We supply electrical contractors who fit out shops, schools and offices. They need a floor-standing, ventilated three-phase dry-type transformer that turns a three-wire 480 V, 60 Hz supply into 208Y/120 V for lights and outlets.

1. Deliver 30 kVA continuously in a room of up to 40 °C, with no fan.
2. Accept supplies from 432 to 504 V. An electrician, with the power off, must be able to bring the no-load output within 2% of nominal.
3. Reach the federal minimum efficiency for this rating: 98.23% at 35% load, windings referred to 75 °C.
4. Withstand a 10 kV impulse, and a short circuit at the output for 2 s.
5. Be no louder than 45 dB.
6. Shed dripping water and keep fingers off live parts. Installers leave 150 mm free at the sides and rear.
7. Stay within 600 mm wide, 480 mm deep and 760 mm high over everything, and 160 kg.
8. Fit existing M12 floor anchors on 430 x 368 mm.
9. Take 3/4 in supply conduit and 1-1/4 in load conduit from either side. Site wires are 6 AWG in and 2 AWG out, sometimes as large as 2/0, with an earth wire for each circuit.
10. Give access from the front, with hand tools, to every site connection and to the voltage setting.
11. Bear a 200 N hand pull on any power terminal, and 50 N from a tool at the voltage setting.
12. Allow lifting by hoist or fork truck, and survive a 3 g bump in transport.
13. We expect to sell 2,000 a year.

We are a mid-sized transformer maker. We cut, form, weld, machine and coat metal, build cores, and wind and varnish coils. The usual suppliers provide castings, mouldings, extrusions, insulation, plating and hardware.

# The design

**What the ratings fix**

1. **Currents.** 30 kVA draws 30,000/(1.732 x 480) = 36.1 A from the supply and gives 83.3 A to the load. In a delta, each primary carries 20.8 A. At 35% load the output is 10,500 W, so 98.23% leaves 189 W for all losses. That figure governs the core and windings.

2. **One core with three legs.** The three fluxes sum to zero, so no return leg is needed. Three two-legged single-phase cores with the same leg section and coils would weigh about 131 kg instead of 77 kg. The unit would then weigh about 194 kg, and its iron alone would lose about 170 W of the 189 W allowed.

3. **Three volts a turn.** The secondary has 40 turns and the primary 160 at 480 V. Four primary turns make 12 V, a 2.5% step. A 60 x 130 mm leg, 96% steel, gives 3/(4.44 x 60 x 0.00749) = 1.50 T, or 1.65 T at 110% voltage. Grain-oriented strip of 0.27 mm holds the core loss to an estimated 100 W. The joints change over every five sheets.

**Getting the heat out**

4. **Aluminium windings.** The secondary is two strands of 8 x 3.35 mm, and the primary one of 3.8 x 3.55 mm. They carry 1.6 and 1.5 A/mm². Copper of equal resistance would weigh about 43 kg instead of 21 kg. Even with the narrower core that it allows, it would use up most of the 20 kg mass margin, to save width that the 600 mm limit does not require.

5. **Ducts and open vents.** Six layers are separated by five 9.5 mm ducts at the front and five at the rear. The estimated rise is 131 K, against the 150 K allowed for class 220 insulation. A sealed case at the brief's size limits has about 1.9 m² of wall and top. At 970 W and 10 W/m²K its skin would run 50 K above the room, which would put the coils near 175 K.
   - Air enters through 84 deck slots of 50 x 11 mm, about 440 cm².
   - It leaves over the sloped cover tops, through about 500 cm², and then through as much again in the slots of two steel guards.

**Setting the voltage**

6. **Tabs on the coil, no tap board.** A board would need 21 more insulated leads in front of the ducts. Instead, seven aluminium tabs stand on each coil, from 504 to 432 V, and one flexible jumper a phase is bolted to the chosen tab. Each tab's foot lies under its own turn and the two below. The anchor band replaces those two at the lowest tab.

7. **Two jumpers stand free and one is tied.** The long jumper crosses the terminals on two cleat blocks, which extend from the coil supports. Each jumper has 220 mm free behind its tap for reaching the other tabs.

**Holding the core, stopping the hum**

8. **Clamps and tie plates.** Angles of 4 mm steel grip the yokes. Four 25 x 1.5 mm tie plates carry the lift past the coils. With two hooks each ear takes 140 x 9.81/2 = 690 N, which is 7 MPa beside its 25 mm hole, against 235 MPa. The nearest tie plate takes up to 690 x 325/280 = 800 N, or 37 MPa at its bolt hole; its steel breaks at 270 MPa or more.

9. **Rubber mounts with a hard stop.** Four 50 x 50 x 10 mm neoprene pads carry the core, and bushes isolate the bolts. A 20.5 mm steel spacer takes each bolt's force and sets the squeeze of the rubber at 1.5 mm. The mounts sit 31.5 mm from the base's legs, which keeps the deck's bending short. A copper strap of 20 x 1.6 mm carries the earth across the rubber.

**Terminals a hand can pull on**

10. **Seven upright pads on one insulating bar.** The bar is 28 x 20 mm pultruded glass-polyester and spans 380 mm. A 200 N pull in the middle gives 200 x 380/4 = 19 N m, or 15 MPa at a bolt hole, and about 0.7 mm of sag. Even pultruded grade E17 bears 170 MPa in bending along its fibres. Near an end, one steel arm takes 179 N. At its earth hole that makes 179 x 46/72.5 = 114 MPa, against 235 MPa.

11. **Lugs that cannot turn.** A heel hooks over the pad's edge, and clinch nuts in the pads let one tool work from the front.

**A case that opens with seven screws**

12. **Folded steel.** The base is 3 mm thick and is the frame. Sides, covers and lid are 1.5 mm, and the guard on each cover is 1 mm. The three bottom screws of each cover sit in open slots, so they need only be loosened. The cover is then lifted 23 mm, while its guard slides up behind the lid's skirt, swung out at the foot past the screw heads, and lowered. The front and rear of each side have a 3/4 in knockout and a double one for 1-1/4 and 2 in.

**Making it at 2,000 a year**

- Base and sides: turret punched, bent and powder coated. Covers, lid and outlet guards are laser cut, and the guards are spot welded to the covers before coating. None of these needs a dedicated press tool.
- Clamps and channels: laser cut, bent, and varnished with the core.
- Core: strip sheared from slit coil and stacked.
- Coils: wound on one mandrel with aramid papers. Sticks and fillers are sawn from pultruded glass-polyester.
- Blocks and wedges: sawn GPO-3 laminate, in a grade suited to class 220. Cleat blocks are routed, because a charred laser edge would track.
- Tabs: 42,000 a year justify a stamping die.
- Lugs: sliced from an extrusion, drilled, tapped and tinned.
- Round leads: bent wire with flattened ends for welding.
- Bushes: compression moulded. Pads are die-cut.
- Bought: bolts, nuts, washers, clinch nuts, lug screws, ring terminals, jumper wire and PEEK ties.

**Order of assembly**

1. Wind each coil, welding tabs and leads to the slack conductor.
2. Stack the lower yoke and legs. Fit tie plates and lower clamps.
3. Lay the plain blocks and lower the coils. Push in the cleat blocks while the hoist holds the left and middle coils, then wedge the coils on their legs.
4. Lace in the top yoke, clamp it and drive the folding wedges.
5. Weld the star point and terminal pads. Fit channels, arms and strip.
6. Mask the contacts, varnish and bake. Fit the lugs, then the short jumpers, then the long one.
7. Lower everything onto the pads. Fit bushes, spacers and strap.
8. Test, then add sides, lid, covers and labels.

**Check against the brief**

1. 30 kVA at 40 °C: to be tested, with the outlet guards in place and walls 150 mm from the sides and rear; estimated rise 131 K. The guards cause about 6 K of it: they narrow the air's whole path by about a sixth, which takes the air's own rise from about 50 to 56 K.
2. Voltage: met. Half a 12 V step is at most 1.4%.
3. Efficiency: to be tested. Windings lose about 620 W at 75 °C and full load, so 0.35² x 620 + 100 = 176 W, 13 W inside the limit before stray losses.
4. Impulse and short circuit: to be tested. An estimated 4.1% impedance gives 83.3/0.041 = 2 kA. Two seconds of that warm the windings by about 55 K. An earth fault of that size and length would heat an earth strap of 0.8 mm by about 250 K and melt its tin, and nobody would see that from outside. At 1.6 mm the strap warms by about 50 K, and adds an estimated 2% to the stiffness of the mounts.
5. 45 dB: to be tested.
6. Drips and fingers: fingers met, since a 12 mm finger cannot pass the 11 mm slots of the deck and the outlet guards. The cover tops end 170 mm above the windings, yet 250 cm² over each 451 mm top is a gap of 55 mm, which would let a hand in without the guards. Each guard ends 4 mm below the lid's skirt. Drips to be tested.
7. Size and mass: met, at 525 x 422 x 686 mm over lid and screw heads, of the 600 x 480 x 760 mm allowed. The estimated mass is 140 kg, of 160 kg.
8. Anchors: met, four 14 mm holes on 430 x 368 mm.
9. Conduits and wires: met. The lugs take up to 2/0 AWG, one wire each, and two serve the earth wires. Four 2/0 wires would overfill a 1-1/4 in conduit, however. They take about 570 mm², their 4 AWG earth wire about 50 more, and a 2 in conduit allows about 850, so the load knockouts are double ones, for 1-1/4 and 2 in. A 2 in locknut and bushing, taken as 76 mm across and 29 mm deep together, pass 5 mm above the bolts of the earth lugs and about 3 mm from the strap.
10. Front access: met, but the tap bolts need two open-ended spanners because a socket does not fit.
11. Hand loads: terminals met by calculation for a pull down the cable; other directions are to be tested. The tap load is to be tested: 50 N pulls each binding turn with about 41 N if all three share it evenly, but the top one with about 52 N if the tab stays straight, and soft wire may yield from 48 N. Before release the tab needs a toe and a pad 4 mm longer, under one more turn, and the anchor band 2 mm more width. That would cut the 52 N to about 33 N.
12. Lifting: met at the ears, with the lid off. Forks, commonly 40 mm thick, fit into the 80 mm under the deck, but its strength on them is to be tested. The 3 g bump is to be tested too; estimated deck stress is 90 MPa.
13. 2,000 a year: the processes are chosen for it.

Trade-offs accepted: there are no barriers between terminals, the cleats cover a little of the duct mouths, and the neutral must be earthed in the panel it feeds.

design.py (build123d, millimetres) builds the pieces and their assembly, and ends with product, the parts list, where each made piece names the folder of its shop programs. Its other words: bodies: what moves as one, the first standing still; joins: how the copies of a body hold; joints: a tree, each at 0 in the pose drawn; after: joints that move first; holds_by: the pair that keeps a setting, or hand, or load; order: each copy with the way it comes from, and how far; show: about six seconds of the product at work; stands: false if it is held, hung or bolted down; mounted: what a wall, door or bench holds; comes_out: pulls right out; yearly: how many are made in a year; spec: the ratings, loads, sizes and flows of such a product; turn: leaves its place by turning; tools: tool points with their payload; harnesses: wires and cables with their ends, holds and runs, cut to length. Part 1 of 3:

FILE: design.py
"""Three-phase ventilated dry-type transformer, 30 kVA, 60 Hz, 480 V delta to 208Y/120 V."""

from math import atan2, cos, degrees, hypot, radians, sin, sqrt, tan

from build123d import *


# ---- Rating
KVA, HZ, PRIMARY_VOLTS, SECONDARY_VOLTS = 30, 60, 480, 120  # volts across one winding
# 160 turns on 40 give 120 V a phase and 208 V between lines; 20.8 A and 83.3 A load the windings with 1.5 and 1.6 A/mm2.
# When hot, windings and leads lose about 870 W and the core 100 W; the impedance of about 4.1% holds a fault at the secondary to 2 kA.
# The efficiency at 35% load is about 98.3%. At full load the windings rise about 131 K, of the 150 K that their aramid allows.

# ---- Case
WIDTH, DEPTH, HEIGHT = 508, 406, 686
PANEL_T = 1.5  # sides, covers and lid; steel sheet is bent at an inside radius of its thickness
SIDE_FLANGE = 27
SIDE_LEDGE = 15  # top flange, on which the lid lies
CASE_THREAD, CASE_SCREW_L = 6, 12
KNOCKOUTS = ((61.8, 136), (27.8, 196))  # diameter and height: conduit trade sizes 2 and 3/4 in
INNER_KNOCKOUT_D = 43.7  # 1-1/4 in, in the middle of the 2 in one, whose ring is stepped while this stays level with the wall
KNOCKOUT_Y, KNOCKOUT_STEP = 151, 0.5  # each slug is sheared but for two ties and pressed back to this step, so that its whole rim grips
LID_SKIRT, LID_OVERHANG, LID_PLAY = 24, 5, 0.2
LID_CORNER_GAP = 0.5  # an open seam behind each end of the front and rear skirts
LID_SCREW_Y, LID_SCREW_Z = 188, 672
COVER_W, COVER_BOTTOM, COVER_SHOULDER = 502, 79, 556
BAFFLE_W, BAFFLE_L, BAFFLE_ANGLE = 451, 88, 35
GUARD_T, GUARD_BOTTOM, GUARD_TOP = 1, 540, 658  # it ends just below the lid's skirt, and fits behind it when the cover is lifted
GUARD_SLOT, GUARD_PITCH, GUARD_COUNT, GUARD_SLOT_Z = (43, 11), (16, 48), (28, 2), 606.5
COVER_SCREW_X, COVER_SCREW_Z, COVER_SCREW_PITCH = 240, 95, 216
COVER_HOLE = 7.5  # in covers and lid: wide enough for the scatter of the bends
NAMEPLATE = (152, 102, 485)  # width, height, level of the middle
WARNING_LABEL = (194, 38, 414)
TYPE_LABEL = (102, 38, 375)
NOTICE_LABEL = (144, 29, 340.5)
LABEL_R = 3
NAMEPLATE_T, LABEL_T = 0.5, 0.2

# ---- Base
FOOT_W = 50
BASE_T, DECK_Z = 3, 83.5  # core and coils stress the deck to 30 MPa at rest and 90 in a bump of 3 g, of the 235 at which it yields
BASE_LIP_Z = 107  # top of the lips behind the covers
BASE_SCREW_Y, BASE_SCREW_ZS = 186, (15, 70)
ANCHOR_D, ANCHOR_X, ANCHOR_Y = 14, 215, 184  # for M12 or 1/2 in floor anchors
PALLET_SLOT, PALLET_X, PALLET_Y = (20, 12), 229, 154
VENT_SLOT, VENT_PITCH, VENT_COUNT = (50, 11), (24, 62), (14, 6)

# ---- Core: 3 V a turn at 1.5 T
LEG_W, STACK, LEG_PITCH, WINDOW_H = 60, 130, 140, 220  # the windows leave each coil 3.7 a side to bulge, 11% of its build
CORE_Z = 200  # underside of the lower yoke
LAMINATION = 0.27  # high-permeability strip, 1 W a kg at 1.5 T and 60 Hz
LAP_SHEETS, STACK_FILL = 5, 0.96  # the butt-lap joints change over every five sheets
CLAMP_L, CLAMP_T, LINER_L = 420, 4, 250  # the clamps reach past the outer coils, whose blocks and wedges bear on them
LOWER_FLANGE, UPPER_FLANGE = 40, 45
EAR_W, EAR_RISE, LIFT_HOLE_D = 50, 25, 25  # lifting ears, whose holes stand free above the yoke for a hook or a shackle
RELIEF_W, RELIEF_DEPTH = 5, 13  # between an ear and the flange
CLAMP_SLOTS, CLAMP_SLOT_H, CLAMP_SLOT_R = ((20, 105), (10, 166)), 10, 2  # length and place, beside each upper clamp bolt
UPENDING_HOLE_D, UPENDING_HOLE_X = 20, 190  # in the lower clamps, for the bars with which the stacked core is stood up
TIE_W, TIE_T, TIE_END, TIE_R = 25, 1.5, 15, 3
TIE_PAPER_T, TIE_PAPER_RIM = 0.5, 1
SLEEVE_D, SLEEVE_BORE, SLEEVE_HOLE, SLEEVE_PLAY = 10, 8.4, 10.5, 0.75
INSULATING_WASHER_D, INSULATING_WASHER_T = 26, 3

# ---- Supports and vibration mounts
CHANNEL_X, CHANNEL_W, CHANNEL_L = 245, 70, 208  # outer face, width and length: clear of the sides, the laminations and the earth strap
SUPPORT_BOLT_X, SUPPORT_BOLT_Y = 190, 90
MOUNT_X, MOUNT_Y = 218, 79  # close to the legs of the base, and at the ends of the channels
PAD_W, PAD_T, PAD_R = 50, 10, 3
BUSH_D, BUSH_T, BUSH_NECK, BUSH_BORE, BUSH_HOLE = 34, 8, 21.6, 16.4, 22
SPACER_D, SPACER_WALL = 16, 2.5  # each mount nut is drawn down on it to 30 N m: 15 kN, 140 MPa
MOUNT_SQUEEZE = 1.5  # of bush and pad together: at 60 Shore A 490 N, 0.9 MPa on the bush; the pads stay pressed up to 0.9 g fore and aft

# ---- Coils of aramid-wrapped aluminium: two layers of secondary inside four of primary
SECONDARY_TURNS, SECONDARY_WIRE, SECONDARY_STRANDS = 40, (8, 3.35), 2  # wrapped, a layer is 20 x 8.2 = 164 between its fillers
PRIMARY_TURNS, PRIMARY_WIRE = 168, (3.8, 3.55)  # 160 turns at 480 V; wrapped, a layer is 42 x 4 = 168 between its fillers
TUBE_PLAY, TUBE_T, TUBE_R = 1, 1.5, 3
WEDGE_W, WEDGE_T, WEDGE_X = 14, 3, 21
BLOCK_W, BLOCK_L, BLOCK_T = 38, 150, 8  # wide enough for all six layers, bulged
FOLDING_ANGLE = 2  # of the wedges over the coils: 30 of travel takes up 1 of height, and friction holds five times the slope
MARGIN, FILLER_L = 16, 130  # from each end of the windings to the blocks and wedges, and the length of the strips that fill it
SECONDARY_FILLERS, PRIMARY_FILLERS = (18, 22, 1), (17, 19, 0.3)  # mean heights of the low and the high filler, and the angle of the helix
FILLER_PROUD = 2  # of tube, papers and sticks, so that blocks and wedges press the turns alone
SECONDARY_T, SECONDARY_TURN = 7.2, 8.2  # build of a layer and height of a turn, with 0.2 of wrap on each strand
PRIMARY_T, PRIMARY_TURN = 4, 4
PAPER_T, BARRIER_T = 0.4, 1
TURN_SEAM = (2, 0.25)  # width and depth of the seam between two turns of the outer layer
BAND_W = 10
DUCT = 9.5  # air duct between two layers, at the front and at the back
STICK_W, STICK_WAIST, STICK_HOLLOW_R = 8, 4, 2.5
CROSSOVER_RUN, CROSSOVER_SLOT = 28, 34  # where the conductor climbs to the next layer
PHASE_BARRIER_L, PHASE_BARRIER_T, PHASE_BARRIER_R = 280, 0.8, 5  # the way round their edges from phase to phase is 17
WRAPS = (  # after each duct: corner radius, paper, layer
    (9, PAPER_T, SECONDARY_T),
    (13, BARRIER_T, PRIMARY_T),
    (16, PAPER_T, PRIMARY_T),
    (19, PAPER_T, PRIMARY_T),
    (21, PAPER_T, PRIMARY_T),
)
TAP_COUNT, TAP_TURNS, TAP_IN_USE = 7, 4, 2  # 504 V at the bottom to 432 V at the top; the jumpers stand on 480 V
TAP_X, TAP_RAMP = 17.5, 60  # two columns; the angle at which a tapped turn rises out of its layer
TAB_W, TAB_T, TAB_BEND = 20, 3, 9
TAB_TOE, TAB_H, TAB_REACH = 11, 19, 22  # from the tapped turn's lower edge down to the foot's end and up to the seat; from the foot's back out to the bolt
BINDING_TURNS, TAP_TAPE_T = 2, 0.3  # with the tapped turn they tie a foot down: 50 N at its bolt pulls on each with 41 N
TAP_PAD_RIM, TAP_PAD_H, TAP_PAD_T, TAP_PAD_R = 3, 24, 1, 2

# ---- Leads and terminals
SECONDARY_LEAD_D, SECONDARY_LEAD_X = 8, 10
PRIMARY_LEAD_D, PRIMARY_LEAD_X = 4, -20
LEAD_PALM, LEAD_ANGLE, LEAD_KNEE_Z = 12, 60, 256
LEAD_BEND = 2.25  # bend radius in wire diameters
PALM_W, PALM_T, PALM_TAPER = 1.96, 0.4, 1.2  # in wire diameters: each end is flattened for its lap weld
RISER_W, NEUTRAL_W, NEUTRAL_T = 12, 16, 4
RISER_X, RISER_KNEE_Z = -8, 266
NEUTRAL_Y, NEUTRAL_Z = -94, 212  # front face and lower edge of the star point, whose seams all face the welder
STRIP_W, STRIP_T, STRIP_FRONT = 28, 20, -153  # 200 N on the middle lug bends it 0.7 at most, which the leads' knees take up
ARM_W, ARM_T, ARM_R = 24, 5, 2
TERMINAL_ORDER, TERMINAL_PITCH = ("H2", "X3", "X0", "H1", "X2", "H3", "X1"), 50
TERMINAL_W, TERMINAL_T, TERMINAL_H = 25, 5, 46  # it bears 18 N m without yielding; a lug screw takes 13.5
TERMINAL_FACE = -152  # with 2/0 cable in its lug, a live screw stays 20 from the cover
TERMINAL_TAIL = 40  # the lead is welded to its last 12, so that the heat spares the strip and the bends
LUG_W, LUG_H, LUG_BARREL, LUG_TANG, LUG_TANG_T = 21, 25, 20, 18, 4
LUG_BORE, LUG_BORE_H, LUG_LEAD_IN = 11.5, 10, 13  # takes cable from 14 to 2/0 AWG
LUG_R = 0.5
LUG_THREAD, LUG_SCREW_L, LUG_SCREW_PROUD, LUG_SOCKET = 10, 16, 1, (5, 6)  # the socket across flats and deep
LUG_POINT_R = 5.5  # the screw's round point nests in the bore, and so grips a thin wire too
HEEL_W, HEEL_H, HEEL_SLOT = 2.5, 2, (24, 3)  # the lug's heel, and the slot that the base has for it
EARTH_LUG_X, EARTH_LUG_YS = -222, (-135, -170)
STRAP_W, STRAP_T, STRAP_Y = 20, 1.6, -116  # out of the cables' way; an earth fault of 2 kA for 2 s warms it by about 50 K
STRAP_KNEE, STRAP_ANKLE, STRAP_RUN, STRAP_R = 40, 10, 45, 15  # its leg leans in, clear of the bushing of a 2 in conduit

# ---- Tap jumpers
JUMPER_WIRE, JUMPER_D = "10 mm2 grey silicone 600 V", 6.5  # glass-braided lead wire for 200 C; its seven tinned strands keep the shape they are bent to
JUMPER_AMPS = 23.1  # at full load on the 432 V tap
JUMPER_R, JUMPER_NECK = 18, 4  # radius of its bends, and the straight behind a tap's crimp
LOOP_L = 220  # free length from a tap to the lug or the nearest cleat; the furthest tap takes 203 of it
LOOP_RISES, LOOP_SWING = (38, 43.5, 47), 45  # the slack stands over the tap, coil by coil; the left loop is swung back from the cover's screw
JUMPER_KNEE_Y = -165  # where the short jumpers turn up, between the coils and the long one
JOG_L, JOG_LEG = 44, 13  # the long jumper's way from its lug out to the first cleat, and from either end to a corner
CLEAT_W, CLEAT_R, CLEAT_Y = 12, 4, -177  # the tongue of a cleat block, and where the long jumper lies across it
CLEAT_HOLE, CLEAT_BRIDGE = 6, 6  # the cable tie goes through the hole and round the tongue's tip
CLEAT_LEAD_IN, CLEAT_STOP = 1, 6  # the block is pushed under the coil until its shoulder meets the leg

PITCH = {6: 1, 8: 1.25, 10: 1.5}
CLEAR = {6: 6.6, 8: 9, 10: 11}
HEX = {6: (10, 4, 5.2), 8: (13, 5.3, 6.8), 10: (16, 6.4, 8.4)}  # across flats, head, nut
FLANGE_HEAD = {6: (10, 6.6, 14.2, 1.1), 8: (13, 8.1, 18, 1.2), 10: (15, 9.2, 22.3, 1.5)}  # across flats, height, flange, its edge
WASHER = (6.4, 12, 1.6)  # bore, outside, thickness
CONICAL_WASHER = {6: (6.4, 14, 1.5), 8: (8.4, 18, 2)}
SPREADING_WASHER = (6.4, 16, 1.6)
LARGE_WASHER = {8: (8.4, 24, 2), 10: (11, 34, 3)}
CLINCH_HOLE, CLINCH_SHANK, CLINCH_D, CLINCH_H = 8.7, 0.9, 11, 4  # self-clinching nut M6; pressing makes the sheet flow into an undercut of its shank
RING_HOLE, RING_W, RING_T, RING_REACH, RING_TUBE, RING_BORE, RING_BARREL = 6.4, 16, 1.2, 23, 6.8, 4.8, 9  # lug M6; 8 kN press its palm with 42 MPa

# ---- Sizes that follow
UP = (Align.CENTER, Align.CENTER, Align.MIN)
DOWN = (Align.CENTER, Align.CENTER, Align.MAX)
BOTH = (-1, 1)
LOW, HIGH = 0, 1
BASE_W, BASE_D = WIDTH - 2 * PANEL_T, DEPTH - 4 * BASE_T
SIDE_FLANGE_H, SIDE_LEDGE_L = HEIGHT - 3 * PANEL_T, DEPTH - 6 * PANEL_T
LID_W, LID_D = WIDTH + 2 * (LID_PLAY + PANEL_T), DEPTH + 2 * LID_OVERHANG
LID_FLAT_W, LID_FLAT_D = LID_W - 4 * PANEL_T, LID_D - 4 * PANEL_T
COVER_FACE = -DEPTH / 2 - PANEL_T
COVER_SCREW_ZS = [COVER_SCREW_Z + row * COVER_SCREW_PITCH for row in range(3)]
COVER_SCREWS = [(side * COVER_SCREW_X, z) for side in BOTH for z in COVER_SCREW_ZS] + [(0, COVER_SCREW_Z)]
FLANGE_SCREW_X = WIDTH / 2 - COVER_SCREW_X
LEG_HOLES = [Plane((side * BASE_W / 2, end * BASE_SCREW_Y, z), z_dir=(-side, 0, 0)) for side in BOTH for end in BOTH for z in BASE_SCREW_ZS]
LEG_XS = (-LEG_PITCH, 0, LEG_PITCH)
CORE_W, CORE_H = 2 * LEG_PITCH + LEG_W, WINDOW_H + 2 * LEG_W
PACKETS = round(STACK_FILL * STACK / (LAP_SHEETS * LAMINATION))
CORE_MID = CORE_Z + CORE_H / 2
YOKE_RISE = (WINDOW_H + LEG_W) / 2
YOKE_ZS = (CORE_MID - YOKE_RISE, CORE_MID + YOKE_RISE)
LINER_T, SHORT_PAPER_RISE = TIE_PAPER_T + TIE_T, TIE_END + TIE_PAPER_RIM
CLAMP_Y = STACK / 2 + LINER_T
CLAMP_FACE = CLAMP_Y + CLAMP_T
LIFT_HOLE_X, LIFT_HOLE_Z, UPPER_FLANGE_L = (CLAMP_L - EAR_W) / 2, LEG_W / 2 + EAR_RISE, CLAMP_L - 2 * (EAR_W + RELIEF_W)
CHANNEL_Z = DECK_Z + PAD_T
SPACER_L = PAD_T + CLAMP_T + BUSH_T - MOUNT_SQUEEZE
COIL_H = WINDOW_H - 2 * BLOCK_T
PAPER_H = COIL_H - 2 * FILLER_PROUD
WINDING_H = COIL_H - 2 * MARGIN
WINDING_Z = CORE_MID - WINDING_H / 2
STRIP_L, STRIP_MID, STRIP_Z = 2 * SUPPORT_BOLT_X + ARM_W, STRIP_FRONT + STRIP_W / 2, CORE_Z + CLAMP_T
TERMINAL_X = {name: (k - 3) * TERMINAL_PITCH for k, name in enumerate(TERMINAL_ORDER)}
STRIP_HOLE_XS = (-SUPPORT_BOLT_X, *TERMINAL_X.values(), SUPPORT_BOLT_X)
TAIL_Y, TAIL_Z = STRIP_FRONT + STRIP_W + TERMINAL_T, STRIP_Z - TERMINAL_TAIL
STRIP_Y = (TERMINAL_FACE + TAIL_Y) / 2  # the row of bolts, midway between the bends of the pads
LUG_BOLT_H = TERMINAL_H - LUG_TANG / 2
LUG_SCREW_X, LUG_MOUTH = (LUG_TANG + LUG_BARREL) / 2, LUG_TANG / 2 + LUG_BARREL
LUG_POINT_H = LUG_POINT_R - sqrt(LUG_POINT_R**2 - (LUG_THREAD / 2) ** 2)
HEEL_X = -LUG_TANG / 2 - LUG_R - HEEL_W / 2
SLEEVE_L, NEUTRAL_L = 2 * (CLAMP_FACE - SLEEVE_PLAY), 2 * (LEG_PITCH + RISER_W)
CLEAT_TIP_Y, CLEAT_HOLE_Y = CLEAT_Y - CLEAT_BRIDGE / 2, CLEAT_Y + (CLEAT_BRIDGE + CLEAT_HOLE) / 2
TAP_PAD_W = TAB_W + 2 * TAP_PAD_RIM
STRAP_FOOT = (SUPPORT_BOLT_X + STRAP_RUN, STRAP_Y)
EARTH_HOLES = [STRAP_FOOT, *[(EARTH_LUG_X, y) for y in EARTH_LUG_YS]]
HEEL_SLOTS = [(EARTH_LUG_X + HEEL_X, y) for y in EARTH_LUG_YS]


def grown(outline, by):
    """An outline of the coil (half width, half depth, corner radius), further out all round."""
    return tuple(size + by for size in outline)


def coil_build():
    """From the leg outward: inner outline and thickness of each paper (the tube is the first), and of the layer on it."""
    papers = [((LEG_W / 2 + TUBE_PLAY, STACK / 2 + WEDGE_T, TUBE_R), TUBE_T)]
    layers = [(grown(*papers[0]), SECONDARY_T)]
    for corner, paper, layer in WRAPS:
        half_width, half_depth, _ = grown(*layers[-1])
        papers.append(((half_width, half_depth + DUCT, corner), paper))
        layers.append((grown(*papers[-1]), layer))
    return papers, layers


PAPERS, LAYERS = coil_build()
SECONDARY_ENDS, PRIMARY_ENDS = ([(k, end) for end in BOTH for k in layers] for layers in (range(2), range(2, len(LAYERS))))  # layer, and bottom or top
BANDED_END = (len(LAYERS) - 1, -1)
COIL_SIDE, COIL_FRONT, _ = grown(*LAYERS[-1])
DUCT_YS = [grown(*layer)[1] for layer in LAYERS[:-1]]  # inner wall of each duct
STICK_XS = [half_width - corner - STICK_W / 2 for (half_width, _, corner), _ in LAYERS[:-1]]  # where the next layer turns its corner
LAYER_XS = [outline[0] + thick / 2 for outline, thick in LAYERS]
TAPS = [(BOTH[k % 2] * TAP_X, WINDING_Z + k * TAP_TURNS * PRIMARY_TURN) for k in range(TAP_COUNT)]
TAB_Y = -COIL_FRONT - TAP_PAD_T - TAP_TAPE_T
PHASES = tuple(zip(LEG_XS, ("X3", "X2", "X1"), ("H2", "H1", "H3")))  # leg, finish of its secondary, start of its primary
LEADS = {  # diameter, upper end; a lead laps the end turn only, or its weld would short the next
    **{low: (SECONDARY_LEAD_D, (x + SECONDARY_LEAD_X, -DUCT_YS[1] - PALM_T * SECONDARY_LEAD_D / 2, WINDING_Z + SECONDARY_TURN)) for x, low, _ in PHASES},
    **{high: (PRIMARY_LEAD_D, (x + PRIMARY_LEAD_X, -DUCT_YS[2] - PALM_T * PRIMARY_LEAD_D / 2, WINDING_Z + PRIMARY_TURN)) for x, _, high in PHASES},
}


def lead_step(terminal):
    """From a lead's upper end to the tail of its terminal, in plan: how far, and at what angle."""
    d, (x, y, _) = LEADS[terminal]
    across, forward = TERMINAL_X[terminal] - x, TAIL_Y + PALM_T * d / 2 - y
    return hypot(across, forward), degrees(atan2(forward, across))


def bent_section(middle, thick, inside=None):
    """Section of sheet or wire that follows the corners of its middle line."""
    with BuildSketch() as section:
        with BuildLine():
            FilletPolyline(*middle, radius=(inside or thick) + thick / 2)
        trace(line_width=thick)
    return section.sketch


def bar(x, y, z):
    with BuildPart() as cut_length:
        Box(x, y, z)
    return cut_length.part


def rounded_sheet(width, length, corner, thick):
    with BuildPart() as sheet:
        with BuildSketch():
            RectangleRounded(width, length, corner)
        extrude(amount=thick)
    return sheet.part


# ---- Middle lines of the bent pieces


def base_lines():
    """Across: foot, leg, deck, leg, foot. Front to back: lip, deck, lip."""
    leg, deck, foot = (BASE_W - BASE_T) / 2, DECK_Z - BASE_T / 2, BASE_T / 2
    toe, lip = BASE_W / 2 - FOOT_W, (DEPTH - BASE_T) / 2
    return ([(-toe, foot), (-leg, foot), (-leg, deck), (leg, deck), (leg, foot), (toe, foot)],
            [(-lip, BASE_LIP_Z), (-lip, deck), (lip, deck), (lip, BASE_LIP_Z)])


def side_lines():
    """In plan: flange, wall, flange. Upward: wall, ledge."""
    wall, edge, ledge = PANEL_T / 2, (DEPTH - PANEL_T) / 2, HEIGHT - 1.5 * PANEL_T
    return ([(SIDE_FLANGE, edge), (wall, edge), (wall, -edge), (SIDE_FLANGE, -edge)],
            [(wall, 0), (wall, ledge), (SIDE_LEDGE, ledge)])


def cover_line():
    slope = radians(BAFFLE_ANGLE)
    face, knee = -PANEL_T / 2, COVER_SHOULDER + 1.5 * PANEL_T * tan(slope / 2)
    return [(face, COVER_BOTTOM), (face, knee), (face + BAFFLE_L * sin(slope), knee + BAFFLE_L * cos(slope))]


def lid_line(span):
    skirt, top = (span - PANEL_T) / 2, -PANEL_T / 2
    return [(skirt, -LID_SKIRT), (skirt, top), (-skirt, top), (-skirt, -LID_SKIRT)]


def clamp_line(flange, edge=1):
    web, level = -CLAMP_T / 2, edge * (LEG_W - CLAMP_T) / 2
    return [(web, -edge * LEG_W / 2), (web, level), (-flange, level)]


def channel_line():
    web, low, high = -CLAMP_T / 2, CLAMP_T / 2, CORE_Z - CHANNEL_Z - CLAMP_T / 2
    return [(-CHANNEL_W, low), (web, low), (web, high), (-CHANNEL_W, high)]


def lead_line(terminal):
    """Runs down, steps over along +x and runs on down behind its terminal."""
    _, (_, _, top) = LEADS[terminal]
    knee, (step, _) = LEAD_KNEE_Z - top, lead_step(terminal)
    return [(0, 0), (0, knee), (step, knee - step / tan(radians(LEAD_ANGLE))), (step, TAIL_Z - top)]


def riser_line():
    duct, foot = -DUCT_YS[0] - NEUTRAL_T / 2, NEUTRAL_Y - NEUTRAL_T / 2
    drop = (duct - foot) / tan(radians(LEAD_ANGLE))
    return [(duct, WINDING_Z + SECONDARY_TURN), (duct, RISER_KNEE_Z), (foot, RISER_KNEE_Z - drop), (foot, NEUTRAL_Z)]


def x0_line():
    back, front, top = NEUTRAL_Y - NEUTRAL_T / 2, TAIL_Y + NEUTRAL_T / 2, NEUTRAL_Z + NEUTRAL_W + 3 * NEUTRAL_T
    return [(back, NEUTRAL_Z), (back, top), (front, top), (front, TAIL_Z)]


def pad_line():
    front, back, foot = TERMINAL_FACE - STRIP_Y + TERMINAL_T / 2, TAIL_Y - STRIP_Y - TERMINAL_T / 2, TERMINAL_T / 2
    return [(front, TERMINAL_H), (front, foot), (back, foot), (back, -TERMINAL_TAIL)]


def raised_turn_line(tape):
    """In plan: out of the outer layer, over a tap's pad, its foot and so much tape on that, and back into the layer."""
    slope, layer, rise = radians(TAP_RAMP), PRIMARY_T / 2 - COIL_FRONT, PRIMARY_T + TAP_PAD_T + TAP_TAPE_T + TAB_T + tape
    bend = 1.5 * PRIMARY_T * tan(slope / 2)
    crown = TAB_W / 2 + bend
    root = crown + rise / tan(slope)
    half = [(crown, layer - rise), (root, layer), (root + bend + TAP_PAD_T / 2, layer)]
    return [(-x, y) for x, y in half[::-1]] + half


def tab_line():
    foot, flag = -TAB_T / 2, TAB_H - TAB_T / 2
    return [(foot, -TAB_TOE), (foot, flag), (-TAB_REACH - TAB_W / 2, flag)]


def strap_line():
    top, foot = STRAP_T / 2, DECK_Z + STRAP_T / 2 - STRIP_Z - ARM_T
    return [(-STRAP_W / 2, top), (STRAP_KNEE, top), (STRAP_ANKLE, foot), (STRAP_RUN + STRAP_W / 2, foot)]


# ---- Case


def make_base():
    """Slotted deck on two legs with inward feet. Origin: on the floor, under the middle."""
    legs, lips = base_lines()
    with BuildPart() as base:
        with BuildSketch(Plane.XZ):
            add(bent_section(legs, BASE_T))
        extrude(amount=BASE_D / 2, both=True)
        with BuildSketch(Plane.YZ):
            add(bent_section(lips, BASE_T))
        extrude(amount=BAFFLE_W / 2, both=True)
        with BuildSketch(Plane.XY.offset(DECK_Z)):  # air inlet, mounts, earth bolts and the heels of the earth lugs
            with GridLocations(*VENT_PITCH, *VENT_COUNT):
                SlotOverall(*VENT_SLOT, rotation=90)
            with GridLocations(2 * MOUNT_X, 2 * MOUNT_Y, 2, 2):
                Circle(CLEAR[10] / 2)
            with Locations(*EARTH_HOLES):
                Circle(CLEAR[6] / 2)
            with Locations(*HEEL_SLOTS):
                SlotOverall(*HEEL_SLOT, rotation=90)
        extrude(amount=-BASE_T, mode=Mode.SUBTRACT)
        with BuildSketch():  # anchor holes and pallet slots
            with GridLocations(2 * ANCHOR_X, 2 * ANCHOR_Y, 2, 2):
                Circle(ANCHOR_D / 2)
            with GridLocations(2 * PALLET_X, 2 * PALLET_Y, 2, 2):
                SlotOverall(*PALLET_SLOT, rotation=90)
        extrude(amount=BASE_T, mode=Mode.SUBTRACT)
        with BuildSketch(*LEG_HOLES):  # for the sides
            Circle(CLEAR[CASE_THREAD] / 2)
        extrude(amount=BASE_T, mode=Mode.SUBTRACT)
        with BuildSketch(Plane.XZ):  # nuts for the covers
            with Locations((0, COVER_SCREW_Z)):
                Circle(CLINCH_HOLE / 2)
        extrude(amount=DEPTH / 2, both=True, mode=Mode.SUBTRACT)
    return base.part


def make_side_panel():
    """Origin: on the floor, in the middle of the outer face; the flanges point to +x."""
    flanges, ledge = side_lines()
    with BuildPart() as side:
        with BuildSketch():
            add(bent_section(flanges, PANEL_T))
        extrude(amount=SIDE_FLANGE_H, dir=(0, 0, 1))
        with BuildSketch(Plane.XZ):
            add(bent_section(ledge, PANEL_T))
        extrude(amount=SIDE_LEDGE_L / 2, both=True)
        with BuildSketch(Plane.XZ):  # nuts for the covers
            with Locations(*[(FLANGE_SCREW_X, z) for z in COVER_SCREW_ZS]):
                Circle(CLINCH_HOLE / 2)
        extrude(amount=DEPTH / 2, both=True, mode=Mode.SUBTRACT)
        with BuildSketch(Plane.YZ):  # nuts for the lid, screws through the base
            with Locations(*[(end * LID_SCREW_Y, LID_SCREW_Z) for end in BOTH]):
                Circle(CLINCH_HOLE / 2)
            with Locations(*[(end * BASE_SCREW_Y, z) for end in BOTH for z in BASE_SCREW_ZS]):
                Circle(CLEAR[CASE_THREAD] / 2)
        extrude(amount=PANEL_T, mode=Mode.SUBTRACT)
        with BuildSketch(Plane.YZ) as slugs:  # knockouts, which are struck from outside
            for d, z in KNOCKOUTS:
                with Locations((-KNOCKOUT_Y, z), (KNOCKOUT_Y, z)):
                    Circle(d / 2)
            with Locations(*[(end * KNOCKOUT_Y, KNOCKOUTS[0][1]) for end in BOTH]):
                Circle(INNER_KNOCKOUT_D / 2, mode=Mode.SUBTRACT)
        extrude(amount=PANEL_T + KNOCKOUT_STEP)
        extrude(slugs.sketch, amount=KNOCKOUT_STEP, mode=Mode.SUBTRACT)
    return side.part


def cover_face():
    with BuildSketch() as face:
        with Locations((0, COVER_BOTTOM)):
            RectangleRounded(COVER_W, COVER_SHOULDER - COVER_BOTTOM, PANEL_T, align=(Align.CENTER, Align.MIN))
        with Locations(*COVER_SCREWS):
            Circle(COVER_HOLE / 2, mode=Mode.SUBTRACT)
        with Locations(*[(x, z) for x, z in COVER_SCREWS if z == COVER_SCREW_Z]):
            Rectangle(COVER_HOLE, COVER_SCREW_Z - COVER_BOTTOM, align=(Align.CENTER, Align.MAX), mode=Mode.SUBTRACT)
    return face.sketch


def make_cover():
    """Front and rear alike; the bottom slots drop onto their screws. Origin: on the floor, under the inner face."""
    with BuildPart() as cover:
        with BuildSketch(Plane.YZ):
            add(bent_section(cover_line(), PANEL_T))
        extrude(amount=BAFFLE_W / 2, both=True)
        fillet(cover.faces().sort_by(Axis.Z)[-1].edges().group_by(SortBy.LENGTH)[0], PANEL_T)
        split(bisect_by=Plane.XY.offset(COVER_SHOULDER - PANEL_T))
        with BuildSketch(Plane.XZ):
            add(cover_face())
        extrude(amount=PANEL_T)
    return cover.part


def make_outlet_guard():
    """Keeps fingers out of the air outlet over a cover. Origin: on the floor, under the face toward the cover."""
    with BuildPart() as guard:
        with BuildSketch(Plane.XZ):
            with Locations((0, GUARD_BOTTOM)):
                RectangleRounded(COVER_W, GUARD_TOP - GUARD_BOTTOM, PANEL_T, align=(Align.CENTER, Align.MIN))
            with Locations((0, GUARD_SLOT_Z)):
                with GridLocations(*GUARD_PITCH, *GUARD_COUNT):
                    SlotOverall(*GUARD_SLOT, rotation=90, mode=Mode.SUBTRACT)
        extrude(amount=GUARD_T)
    return guard.part


def make_lid():
    """Origin: the middle of the top face."""
    with BuildPart() as lid:
        with BuildSketch(Plane.YZ):
            add(bent_section(lid_line(LID_D), PANEL_T))
        extrude(amount=LID_W / 2, both=True)
        with GridLocations(LID_W, 0, 2, 1):
            Box(4 * PANEL_T, LID_FLAT_D, PANEL_T, align=DOWN, mode=Mode.SUBTRACT)
        with BuildSketch(Plane.XZ):
            add(bent_section(lid_line(LID_W), PANEL_T))
        extrude(amount=LID_FLAT_D / 2 - LID_CORNER_GAP, both=True)
        fillet(lid.edges().group_by(Axis.Z)[0].group_by(SortBy.LENGTH)[0], PANEL_T)
        with BuildSketch(Plane.YZ):
            with Locations(*[(end * LID_SCREW_Y, LID_SCREW_Z - HEIGHT) for end in BOTH]):
                Circle(COVER_HOLE / 2)
        extrude(amount=LID_W / 2, both=True, mode=Mode.SUBTRACT)
    return lid.part


def make_nameplate():
    return rounded_sheet(*NAMEPLATE[:2], LABEL_R, NAMEPLATE_T)


def make_warning_label():
    return rounded_sheet(*WARNING_LABEL[:2], LABEL_R, LABEL_T)


def make_type_label():
    return rounded_sheet(*TYPE_LABEL[:2], LABEL_R, LABEL_T)


def make_notice_label():
    return rounded_sheet(*NOTICE_LABEL[:2], LABEL_R, LABEL_T)


# ---- Core, clamps and mounts


def packet_planes(first):
    """Every other packet of sheets: in the even ones the outer legs run through the yokes, in the odd ones the centre leg enters their V-notch."""
    return [Plane.XZ.offset((k / PACKETS - 0.5) * STACK) for k in range(first, PACKETS, 2)]


def make_yoke():
    """Origin: its middle; the sheets lie square to y and the windows are above it."""
    with BuildPart() as yoke:
        Box(CORE_W, STACK, LEG_W)
        with BuildSketch(*packet_planes(0)):
            with GridLocations(2 * LEG_PITCH, 0, 2, 1):
                Rectangle(LEG_W, LEG_W)
        extrude(amount=STACK / PACKETS, mode=Mode.SUBTRACT)
        with BuildSketch(*packet_planes(1)):
            Polygon((0, 0), (LEG_W / 2, LEG_W / 2), (-LEG_W / 2, LEG_W / 2), align=None)
        extrude(amount=STACK / PACKETS, mode=Mode.SUBTRACT)
        with BuildSketch(Plane.XZ):
            with GridLocations(2 * LEG_PITCH, 0, 2, 1):
                Circle(SLEEVE_HOLE / 2)
        extrude(amount=STACK / 2, both=True, mode=Mode.SUBTRACT)
    return yoke.part


def make_outer_leg():
    with BuildPart() as leg:
        Box(LEG_W, STACK, WINDOW_H)
        with BuildSketch(*packet_planes(0)):
            Rectangle(LEG_W, CORE_H)
        extrude(amount=STACK / PACKETS)
        with BuildSketch(Plane.XZ):
            with GridLocations(0, 2 * YOKE_RISE, 1, 2):
                Circle(SLEEVE_HOLE / 2)
        extrude(amount=STACK / 2, both=True, mode=Mode.SUBTRACT)
    return leg.part


def make_centre_leg():
    with BuildPart() as leg:
        Box(LEG_W, STACK, WINDOW_H)
        with BuildSketch(*packet_planes(1)):
            for end in BOTH:
                Polygon((0, end * YOKE_RISE), (-end * LEG_W / 2, end * WINDOW_H / 2), (end * LEG_W / 2, end * WINDOW_H / 2), align=None)
        extrude(amount=STACK / PACKETS)
    return leg.part


def upper_web(top):
    """The web with an ear at each end; between the reliefs it goes up to that level."""
    with BuildSketch() as web:
        with Locations((0, -LEG_W / 2)):
            Rectangle(UPPER_FLANGE_L, top + LEG_W / 2, align=(Align.CENTER, Align.MIN))
            Rectangle(CLAMP_L, LEG_W - RELIEF_DEPTH + RELIEF_W / 2, align=(Align.CENTER, Align.MIN))
        with Locations(*[(side * LIFT_HOLE_X, LIFT_HOLE_Z) for side in BOTH]):
            Rectangle(EAR_W, LEG_W + EAR_RISE, align=(Align.CENTER, Align.MAX))
            Circle(EAR_W / 2)
            Circle(LIFT_HOLE_D / 2, mode=Mode.SUBTRACT)
        with Locations(*[(side * (UPPER_FLANGE_L + RELIEF_W) / 2, (LEG_W + RELIEF_W) / 2 - RELIEF_DEPTH) for side in BOTH]):
            Circle(RELIEF_W / 2, mode=Mode.SUBTRACT)
        with GridLocations(2 * LEG_PITCH, 0, 2, 1):
            Circle(SLEEVE_HOLE / 2, mode=Mode.SUBTRACT)
        for length, x in CLAMP_SLOTS:
            with GridLocations(2 * x, 0, 2, 1):
                RectangleRounded(length, CLAMP_SLOT_H, CLAMP_SLOT_R, mode=Mode.SUBTRACT)
    return web.sketch


def make_upper_clamp():
    """Angle with its flange at the top, between two lifting ears. Origin: the middle of the face toward the yoke."""
    with BuildPart() as clamp:
        with BuildSketch(Plane.YZ):
            add(bent_section(clamp_line(UPPER_FLANGE), CLAMP_T))
        extrude(amount=UPPER_FLANGE_L / 2, both=True)
        split(bisect_by=Plane.XY.offset(LEG_W / 2 - 2 * CLAMP_T))
        with BuildSketch(Plane.XZ):
            add(upper_web(LEG_W / 2 - 2 * CLAMP_T))
        extrude(amount=CLAMP_T)
    return clamp.part


def make_lower_clamp():
    """Angle with its flange at the bottom. Origin: the middle of the face toward the yoke."""
    with BuildPart() as clamp:
        with BuildSketch(Plane.YZ):
            add(bent_section(clamp_line(LOWER_FLANGE, -1), CLAMP_T))
        extrude(amount=CLAMP_L / 2, both=True)
        with BuildSketch(Plane.XZ):
            with GridLocations(2 * LEG_PITCH, 0, 2, 1):
                Circle(SLEEVE_HOLE / 2)
            with GridLocations(2 * UPENDING_HOLE_X, 0, 2, 1):
                Circle(UPENDING_HOLE_D / 2)
        extrude(amount=CLAMP_T, mode=Mode.SUBTRACT)
        with Locations(*[(side * SUPPORT_BOLT_X, CLAMP_Y - SUPPORT_BOLT_Y) for side in BOTH]):
            Hole(CLEAR[8] / 2)
    return clamp.part


def tie_strip(rim, thick):
    """Reaches from the lower clamp bolt of an outer leg to its upper one."""
    with BuildPart() as strip:
        with BuildSketch():
            RectangleRounded(TIE_W + 2 * rim, 2 * (YOKE_RISE + TIE_END + rim), TIE_R + rim)
            with GridLocations(0, 2 * YOKE_RISE, 1, 2):
                Circle(SLEEVE_HOLE / 2, mode=Mode.SUBTRACT)
        extrude(amount=thick)
    return strip.part


def make_tie_plate():
    """Runs inside the coil. It earths the upper clamp, and carries the lift and the thrust of the coils to the lower one."""
    return tie_strip(0, TIE_T)


def make_tie_plate_paper():
    """Keeps a tie plate off the laminations."""
    return tie_strip(TIE_PAPER_RIM, TIE_PAPER_T)


def make_clamp_liner():
    """Lies between two tie plates, so that the clamp presses the whole yoke without touching it."""
    return bar(LINER_L, LINER_T, LEG_W)


def make_core_earth_shim():
    """The core's only earth. It lies under the foot of one tie plate, on bared steel, and takes the whole force of that clamp bolt."""
    with BuildPart() as shim:
        with BuildSketch():
            RectangleRounded(TIE_W, 2 * TIE_END, TIE_R)
            Circle(SLEEVE_HOLE / 2, mode=Mode.SUBTRACT)
        extrude(amount=TIE_PAPER_T)
    return shim.part


def make_short_tie_paper():
    """Lies under that tie plate, and ends above the shim. Origin: its middle."""
    with BuildPart() as paper:
        with BuildSketch():
            RectangleRounded(TIE_W + 2 * TIE_PAPER_RIM, 2 * YOKE_RISE, TIE_R + TIE_PAPER_RIM)
            with Locations((0, YOKE_RISE - SHORT_PAPER_RISE)):
                Circle(SLEEVE_HOLE / 2, mode=Mode.SUBTRACT)
        extrude(amount=TIE_PAPER_T)
    return paper.part


def ring(bore, outside, thick):
    with BuildPart() as part:
        with BuildSketch():
            Circle(outside / 2)
            Circle(bore / 2, mode=Mode.SUBTRACT)
        extrude(amount=thick)
    return part.part


def make_bolt_sleeve():
    """With the insulating washer under the nut, it keeps a bolt from making a shorted turn; the head earths the bolt."""
    return ring(SLEEVE_BORE, SLEEVE_D, SLEEVE_L)


def make_insulating_washer():
    """Its plies lie flat under a steel washer, which spreads the bolt's 18 kN to 49 MPa."""
    return ring(SLEEVE_BORE, INSULATING_WASHER_D, INSULATING_WASHER_T)


def make_support_channel():
    """Origin: the middle of the web's outer face, at the level of the underside; open to -x."""
    with BuildPart() as channel:
        with BuildSketch(Plane.XZ):
            add(bent_section(channel_line(), CLAMP_T))
        extrude(amount=CHANNEL_L / 2, both=True)
        with BuildSketch():
            with Locations(*[(MOUNT_X - CHANNEL_X, end * MOUNT_Y) for end in BOTH]):
                Circle(BUSH_HOLE / 2)
        extrude(amount=CLAMP_T, mode=Mode.SUBTRACT)
        with BuildSketch(Plane.XY.offset(CORE_Z - CHANNEL_Z)):
            with Locations(*[(SUPPORT_BOLT_X - CHANNEL_X, end * SUPPORT_BOLT_Y) for end in BOTH]):
                Circle(CLEAR[8] / 2)
        extrude(amount=-CLAMP_T, mode=Mode.SUBTRACT)
    return channel.part


def make_vibration_pad():
    with BuildPart() as pad:
        with BuildSketch():
            RectangleRounded(PAD_W, PAD_W, PAD_R)
            Circle(BUSH_BORE / 2, mode=Mode.SUBTRACT)
        extrude(amount=PAD_T)
    return pad.part


def make_isolating_bush():
    """At its free height, which the washer squeezes. Origin: under the shoulder; the neck lies in the channel's hole."""
    with BuildPart() as bush:
        Cylinder(BUSH_D / 2, BUSH_T, align=UP)
        fillet(bush.edges().sort_by(Axis.Z)[-1], 1)
        Cylinder(BUSH_NECK / 2, CLAMP_T, align=DOWN)
        Hole(BUSH_BORE / 2)
    return bush.part


def make_mount_spacer():
    """Stands between deck and washer, inside pad and bush: it takes the bolt's force and sets the squeeze of the rubber."""
    return ring(SPACER_D - 2 * SPACER_WALL, SPACER_D, SPACER_L)


# ---- Coils; each piece round the leg has its origin in the middle of the leg


def coil_ring(outline, thick):
    with BuildSketch() as section:
        for (half_width, half_depth, corner), mode in ((grown(outline, thick), Mode.ADD), (outline, Mode.SUBTRACT)):
            RectangleRounded(2 * half_width, 2 * half_depth, corner, mode=mode)
    return section.sketch


def end_filler(sizes, which, thick):
    """Its slanted face lies along the end turn of a layer. Origin: the middle of the level face."""
    height, rise = sizes[which], -BOTH[which] * FILLER_L / 2 * tan(radians(sizes[-1]))
    with BuildPart() as filler:
        with BuildSketch(Plane.YZ):
            Polygon((-FILLER_L / 2, 0), (FILLER_L / 2, 0), (FILLER_L / 2, height + rise), (-FILLER_L / 2, height - rise), align=None)
        extrude(amount=thick / 2, both=True)
    return filler.part


def filler_seats(ends, which):
    """Each layer begins and ends at the front: its helix leaves a quarter of a turn's height free on one side, and three quarters on the other."""
    return [Pos(BOTH[which] * end * (-1) ** k * LAYER_XS[k], 0, end * COIL_H / 2) * Rot(0, 180 * (end > 0), 0) for k, end in ends]


def winding(layers, ends, filler_sizes):
    """One conductor, wound up the first layer and down the next in whole turns; it crosses the front ducts at the top and the bottom in turn."""
    with BuildPart() as coil:
        with BuildSketch():
            for layer in layers:
                add(coil_ring(*layer))
        extrude(amount=WINDING_H / 2, both=True)
        for k, (((_, inner, _), thick), ((_, outer, _), _)) in enumerate(zip(layers, layers[1:])):
            end, run = (-1) ** k, CROSSOVER_RUN / 2
            with BuildSketch(Plane.XY.offset(end * (WINDING_H - thick) / 2)):
                Polygon((-run, -inner), (-run, -inner - thick), (run, -outer - thick), (run, -outer), align=None)
            extrude(amount=thick / 2, both=True)
        for which in (LOW, HIGH):
            add([seat * end_filler(filler_sizes, which, layers[0][1]) for seat in filler_seats(ends, which)], mode=Mode.SUBTRACT)
    return coil.part


def make_secondary_winding():
    return winding(LAYERS[:2], SECONDARY_ENDS, SECONDARY_FILLERS)


def raised_turn(tape):
    """Its outer edges are broken by half a seam each. Origin: at its lower edge."""
    (wide, deep), line, half = TURN_SEAM, raised_turn_line(tape), PRIMARY_T / 2
    with BuildPart() as turn:
        with BuildLine():
            FilletPolyline(*line, radius=1.5 * PRIMARY_T)
        with BuildSketch(Plane(line[0], x_dir=(0, 1, 0), z_dir=(1, 0, 0))):
            Polygon((half, 0), (half, PRIMARY_TURN), (deep - half, PRIMARY_TURN), (-half, PRIMARY_TURN - wide / 2), (-half, wide / 2), (deep - half, 0), align=None)
        sweep()
    return turn.part


def make_primary_winding():
    """The turns of the outer layer show; each tapped turn and the next two are raised out of it, over the foot of a tab."""
    (wide, deep), outside = TURN_SEAM, coil_ring(*LAYERS[-1]).face().outer_wire()
    tapped = [(x, 0, z - CORE_MID) for x, z in TAPS]
    binding = [(x, 0, z - (n + 1) * PRIMARY_TURN) for x, _, z in tapped[1:] for n in range(BINDING_TURNS)]
    with BuildPart() as seam:
        with BuildSketch(Plane.XZ):
            Polygon((COIL_SIDE - deep, 0), (COIL_SIDE + deep, -wide), (COIL_SIDE + deep, wide), align=None)
        sweep(path=outside)
    with BuildPart() as coil:
        add(winding(LAYERS[2:], PRIMARY_ENDS, PRIMARY_FILLERS))
        with Locations(*[(0, 0, z - WINDING_H / 2) for z in range(PRIMARY_TURN, WINDING_H, PRIMARY_TURN)]):
            add(seam.part, mode=Mode.SUBTRACT)
        for places, tape in ((tapped, 0), (binding, TAP_TAPE_T)):
            (reach, layer), turn = raised_turn_line(tape)[-1], raised_turn(tape)
            with Locations(*places):
                with Locations((0, layer)):
                    Box(2 * reach, 2 * PRIMARY_T, PRIMARY_TURN, align=UP, mode=Mode.SUBTRACT)
                add(turn)
    return coil.part


def make_anchor_band():
    """Glass tape, wound up under the primary's last turn so that it can't slip, and then over the foot of the last tab."""
    with BuildPart() as band:
        with BuildSketch(Plane.XY.offset(-WINDING_H / 2)):
            add(coil_ring(*LAYERS[-1]))
        extrude(amount=-BAND_W)
        for which in (LOW, HIGH):
            add([seat * end_filler(PRIMARY_FILLERS, which, PRIMARY_T) for seat in filler_seats([BANDED_END], which)])
        split(bisect_by=Plane.XY.offset(-WINDING_H / 2 - BAND_W))
        with BuildSketch(Plane.XY.offset(-WINDING_H / 2)):
            add(Pos(TAPS[0][0], 0) * bent_section(raised_turn_line(TAP_TAPE_T), PRIMARY_T))
        extrude(amount=BINDING_TURNS * PRIMARY_TURN, dir=(0, 0, -1))
    return band.part


def wrap(paper, slotted_end=0):
    """Paper wound round the coil, with a slot at the top (1) or the bottom (-1) where the conductor crosses it."""
    with BuildPart() as tube:
        with BuildSketch():
            add(coil_ring(*paper))
        extrude(amount=PAPER_H / 2, both=True)
        if slotted_end:
            with Locations((0, -paper[0][1], slotted_end * (WINDING_H - SECONDARY_TURN) / 2)):
                Box(CROSSOVER_SLOT, DUCT, SECONDARY_TURN, mode=Mode.SUBTRACT)
    return tube.part


def make_coil_tube():
    return wrap(PAPERS[0])


def make_secondary_layer_paper():
    return wrap(PAPERS[1], 1)


def make_winding_barrier():
    return wrap(PAPERS[2])


def make_inner_layer_paper():
    return wrap(PAPERS[3], 1)


def make_middle_layer_paper():
    return wrap(PAPERS[4], -1)


def make_outer_layer_paper():
    return wrap(PAPERS[5], 1)


def make_duct_stick():
    """Pultruded dogbone; it stands between two layers along y."""
    with BuildPart() as stick:
        with BuildSketch():
            RectangleRounded(STICK_W, DUCT, 1)
            with GridLocations(STICK_WAIST + 2 * STICK_HOLLOW_R, 0, 2, 1):
                Circle(STICK_HOLLOW_R, mode=Mode.SUBTRACT)
        extrude(amount=PAPER_H / 2, both=True)
    return stick.part


def make_low_secondary_filler():
    return end_filler(SECONDARY_FILLERS, LOW, SECONDARY_T)


def make_high_secondary_filler():
    return end_filler(SECONDARY_FILLERS, HIGH, SECONDARY_T)


def make_low_primary_filler():
    return end_filler(PRIMARY_FILLERS, LOW, PRIMARY_T)


def make_high_primary_filler():
    return end_filler(PRIMARY_FILLERS, HIGH, PRIMARY_T)


def make_band_filler():
    """Carries the outer layer, through the anchor band, on the coil block."""
    return bar(PRIMARY_T, FILLER_L, MARGIN - BAND_W)


def make_coil_block():
    return bar(BLOCK_W, BLOCK_L, BLOCK_T)

def make_cleat_block():
    """A coil block whose tongue reaches out under the coil and carries the long jumper. Origin: the middle of the block; the leg is at -x."""
    with BuildPart() as block:
        with BuildSketch() as outline:
            Rectangle(BLOCK_W, BLOCK_L)
            Rectangle(CLEAT_W, -CLEAT_TIP_Y, align=(Align.CENTER, Align.MAX))
            with Locations((-BLOCK_W / 2, -STACK / 2)):  # shoulder, and the cutter's relief behind it
                Rectangle(2 * CLEAT_STOP, (BLOCK_L - STACK) / 2, align=(Align.CENTER, Align.MAX))
                Circle(CLEAT_R, align=(Align.CENTER, Align.MIN), mode=Mode.SUBTRACT)
            fillet(outline.vertices().filter_by_position(Axis.Y, CLEAT_TIP_Y, -BLOCK_L / 2), CLEAT_R)
        extrude(amount=BLOCK_T / 2, both=True)
        chamfer(block.faces().sort_by(Axis.Y)[-1].edges(), CLEAT_LEAD_IN)
        with Locations((0, CLEAT_HOLE_Y)):
            Hole(CLEAT_HOLE / 2)
    return block.part


def make_folding_wedge():
    """The upper one of a pair bridges both clamps; the lower is driven under it and presses the fillers onto the turns. Origin: the middle of the level face."""
    rise = BLOCK_L / 2 * tan(radians(FOLDING_ANGLE))
    with BuildPart() as wedge:
        with BuildSketch(Plane.YZ):
            Polygon((-BLOCK_L / 2, 0), (BLOCK_L / 2, 0), (BLOCK_L / 2, BLOCK_T / 2 + rise), (-BLOCK_L / 2, BLOCK_T / 2 - rise), align=None)
        extrude(amount=BLOCK_W / 2, both=True)
    return wedge.part


def make_phase_barrier():
    return rounded_sheet(PAPER_H, PHASE_BARRIER_L, PHASE_BARRIER_R, PHASE_BARRIER_T)


def make_coil_wedge():
    """Driven down between leg and tube, its bevelled end first."""
    with BuildPart() as wedge:
        with BuildSketch(Plane.YZ):
            Polygon((0, WEDGE_T), (WEDGE_T, 0), (WEDGE_T, PAPER_H), (0, PAPER_H), align=Align.CENTER)
        extrude(amount=WEDGE_W / 2, both=True)
    return wedge.part


def make_tap_tab():
    """Its foot lies under three raised turns, which bind it to the coil. Origin: behind the foot, at the tapped turn's lower edge."""
    # That turn is bared and welded to the foot while it is still slack, well off the coil; the toe is taped, and the next two are wound tight over it.
    with BuildPart() as tab:
        with BuildSketch(Plane.YZ):
            add(bent_section(tab_line(), TAB_T, TAB_BEND))
        extrude(amount=TAB_W / 2, both=True)
        with Locations((0, -TAB_REACH, TAB_H)):
            Hole(CLEAR[6] / 2)
    return tab.part


def make_tap_tape():
    """Aramid tape round a tab's toe, which keeps it off the two turns that bind it. Origin: the middle of its upper end."""
    with BuildPart() as tape:
        with BuildSketch():
            RectangleRounded(TAB_W + 2 * TAP_TAPE_T, TAB_T + 2 * TAP_TAPE_T, TAP_TAPE_T)
            Rectangle(TAB_W, TAB_T, mode=Mode.SUBTRACT)
        extrude(amount=-TAB_TOE)
    return tape.part


def make_tap_pad():
    """Keeps a tab's foot and its weld off the neighbouring turns."""
    return rounded_sheet(TAP_PAD_W, TAP_PAD_H, TAP_PAD_R, TAP_PAD_T)


# ---- Leads and terminals


def palm(d, length):
    """The flattened end of a round wire, from its tip along +z to where it is round again."""
    with BuildPart() as end:
        with BuildSketch(Plane.XY.offset(length)) as flat:
            Rectangle(PALM_W * d, PALM_T * d)
        with BuildSketch(Plane.XY.offset(length + PALM_TAPER * d)):
            with BuildLine():
                for quarter in range(4):
                    CenterArc((0, 0), d / 2, 45 + 90 * quarter, 90)
            make_face()
        loft()
        extrude(flat.sketch, amount=-length)
    return end.part


def lead(terminal):
    """Origin: its upper end."""
    (d, _), (_, bearing) = LEADS[terminal], lead_step(terminal)
    _, *knees, (step, foot) = lead_line(terminal)
    upper, lower = -LEAD_PALM - PALM_TAPER * d, foot + TERMINAL_TAIL + PALM_TAPER * d
    with BuildPart() as wire:
        with BuildLine(Plane.XZ):
            FilletPolyline((0, upper), *knees, (step, lower), radius=LEAD_BEND * d)
        with BuildSketch(Plane.XY.offset(upper)):
            Circle(d / 2)
        sweep()
        add(Rot(0, 0, -bearing) * Rot(180, 0, 0) * palm(d, LEAD_PALM))
        add(Pos(step, 0, foot) * Rot(0, 0, -bearing) * palm(d, TERMINAL_TAIL))
    return wire.part


def make_h1_lead():
    return lead("H1")


def make_h2_lead():
    return lead("H2")


def make_h3_lead():
    return lead("H3")


def make_x1_lead():
    return lead("X1")


def make_x2_lead():
    return lead("X2")


def make_x3_lead():
    return lead("X3")


def flat_lead(middle):
    """Flat wire, bent the easy way. Origin: on the floor, under the core."""
    with BuildPart() as wire:
        with BuildSketch(Plane.YZ):
            add(bent_section(middle, NEUTRAL_T))
        extrude(amount=RISER_W / 2, both=True)
    return wire.part


def make_neutral_riser():
    """From the start of a secondary, out past the clamp bolts and down to the star point."""
    return flat_lead(riser_line())


def make_x0_lead():
    """Arches from the star point over the clamp's flange to its terminal."""
    return flat_lead(x0_line())


def make_neutral_bar():
    return bar(NEUTRAL_L, NEUTRAL_T, NEUTRAL_W)


def make_terminal_strip():
    """Its rounded edge nests in the bend of each pad. Origin: the middle of the top face."""
    with BuildPart() as strip:
        Box(STRIP_L, STRIP_W, STRIP_T, align=DOWN)
        fillet(strip.edges().filter_by(Axis.X), TERMINAL_T)
        with Locations(*[(x, STRIP_Y - STRIP_MID) for x in STRIP_HOLE_XS]):
            Hole(CLEAR[6] / 2)
    return strip.part


def make_strip_arm():
    """Origin: under the hole for the support bolt; it reaches forward over the terminal strip."""
    with BuildPart() as arm:
        with BuildSketch():
            with Locations((0, ARM_W / 2)):
                RectangleRounded(ARM_W, ARM_W / 2 - SUPPORT_BOLT_Y - STRIP_FRONT, ARM_R, align=(Align.CENTER, Align.MAX))
            Circle(CLEAR[8] / 2, mode=Mode.SUBTRACT)
            with Locations((0, SUPPORT_BOLT_Y + STRAP_Y), (0, SUPPORT_BOLT_Y + STRIP_Y)):
                Circle(CLEAR[6] / 2, mode=Mode.SUBTRACT)
        extrude(amount=ARM_T)
    return arm.part


def make_terminal_pad():
    """Stands up for the lug; its tail lies against the back of the strip, so that it can't turn. Origin: under its foot, at the bolt."""
    with BuildPart() as pad:
        with BuildSketch(Plane.YZ):
            add(bent_section(pad_line(), TERMINAL_T))
        extrude(amount=TERMINAL_W / 2, both=True)
        with Locations(Plane.XY, Plane.XZ * Pos(0, LUG_BOLT_H)):
            Hole(CLINCH_HOLE / 2)
    return pad.part


def lug_profile():
    """Tang and barrel. The heel hooks over the pad's edge, so that the lug can't turn on its bolt."""
    tang, back, hook = LUG_TANG / 2, HEEL_X - HEEL_W / 2, HEEL_X + HEEL_W / 2
    with BuildSketch() as profile:
        Polygon((back, -HEEL_H), (hook, -HEEL_H), (hook, 0), (LUG_MOUTH, 0), (LUG_MOUTH, LUG_H), (tang, LUG_H), (tang, LUG_TANG_T), (back, LUG_TANG_T), align=None)
        fillet(profile.vertices(), LUG_R)
    return profile.sketch
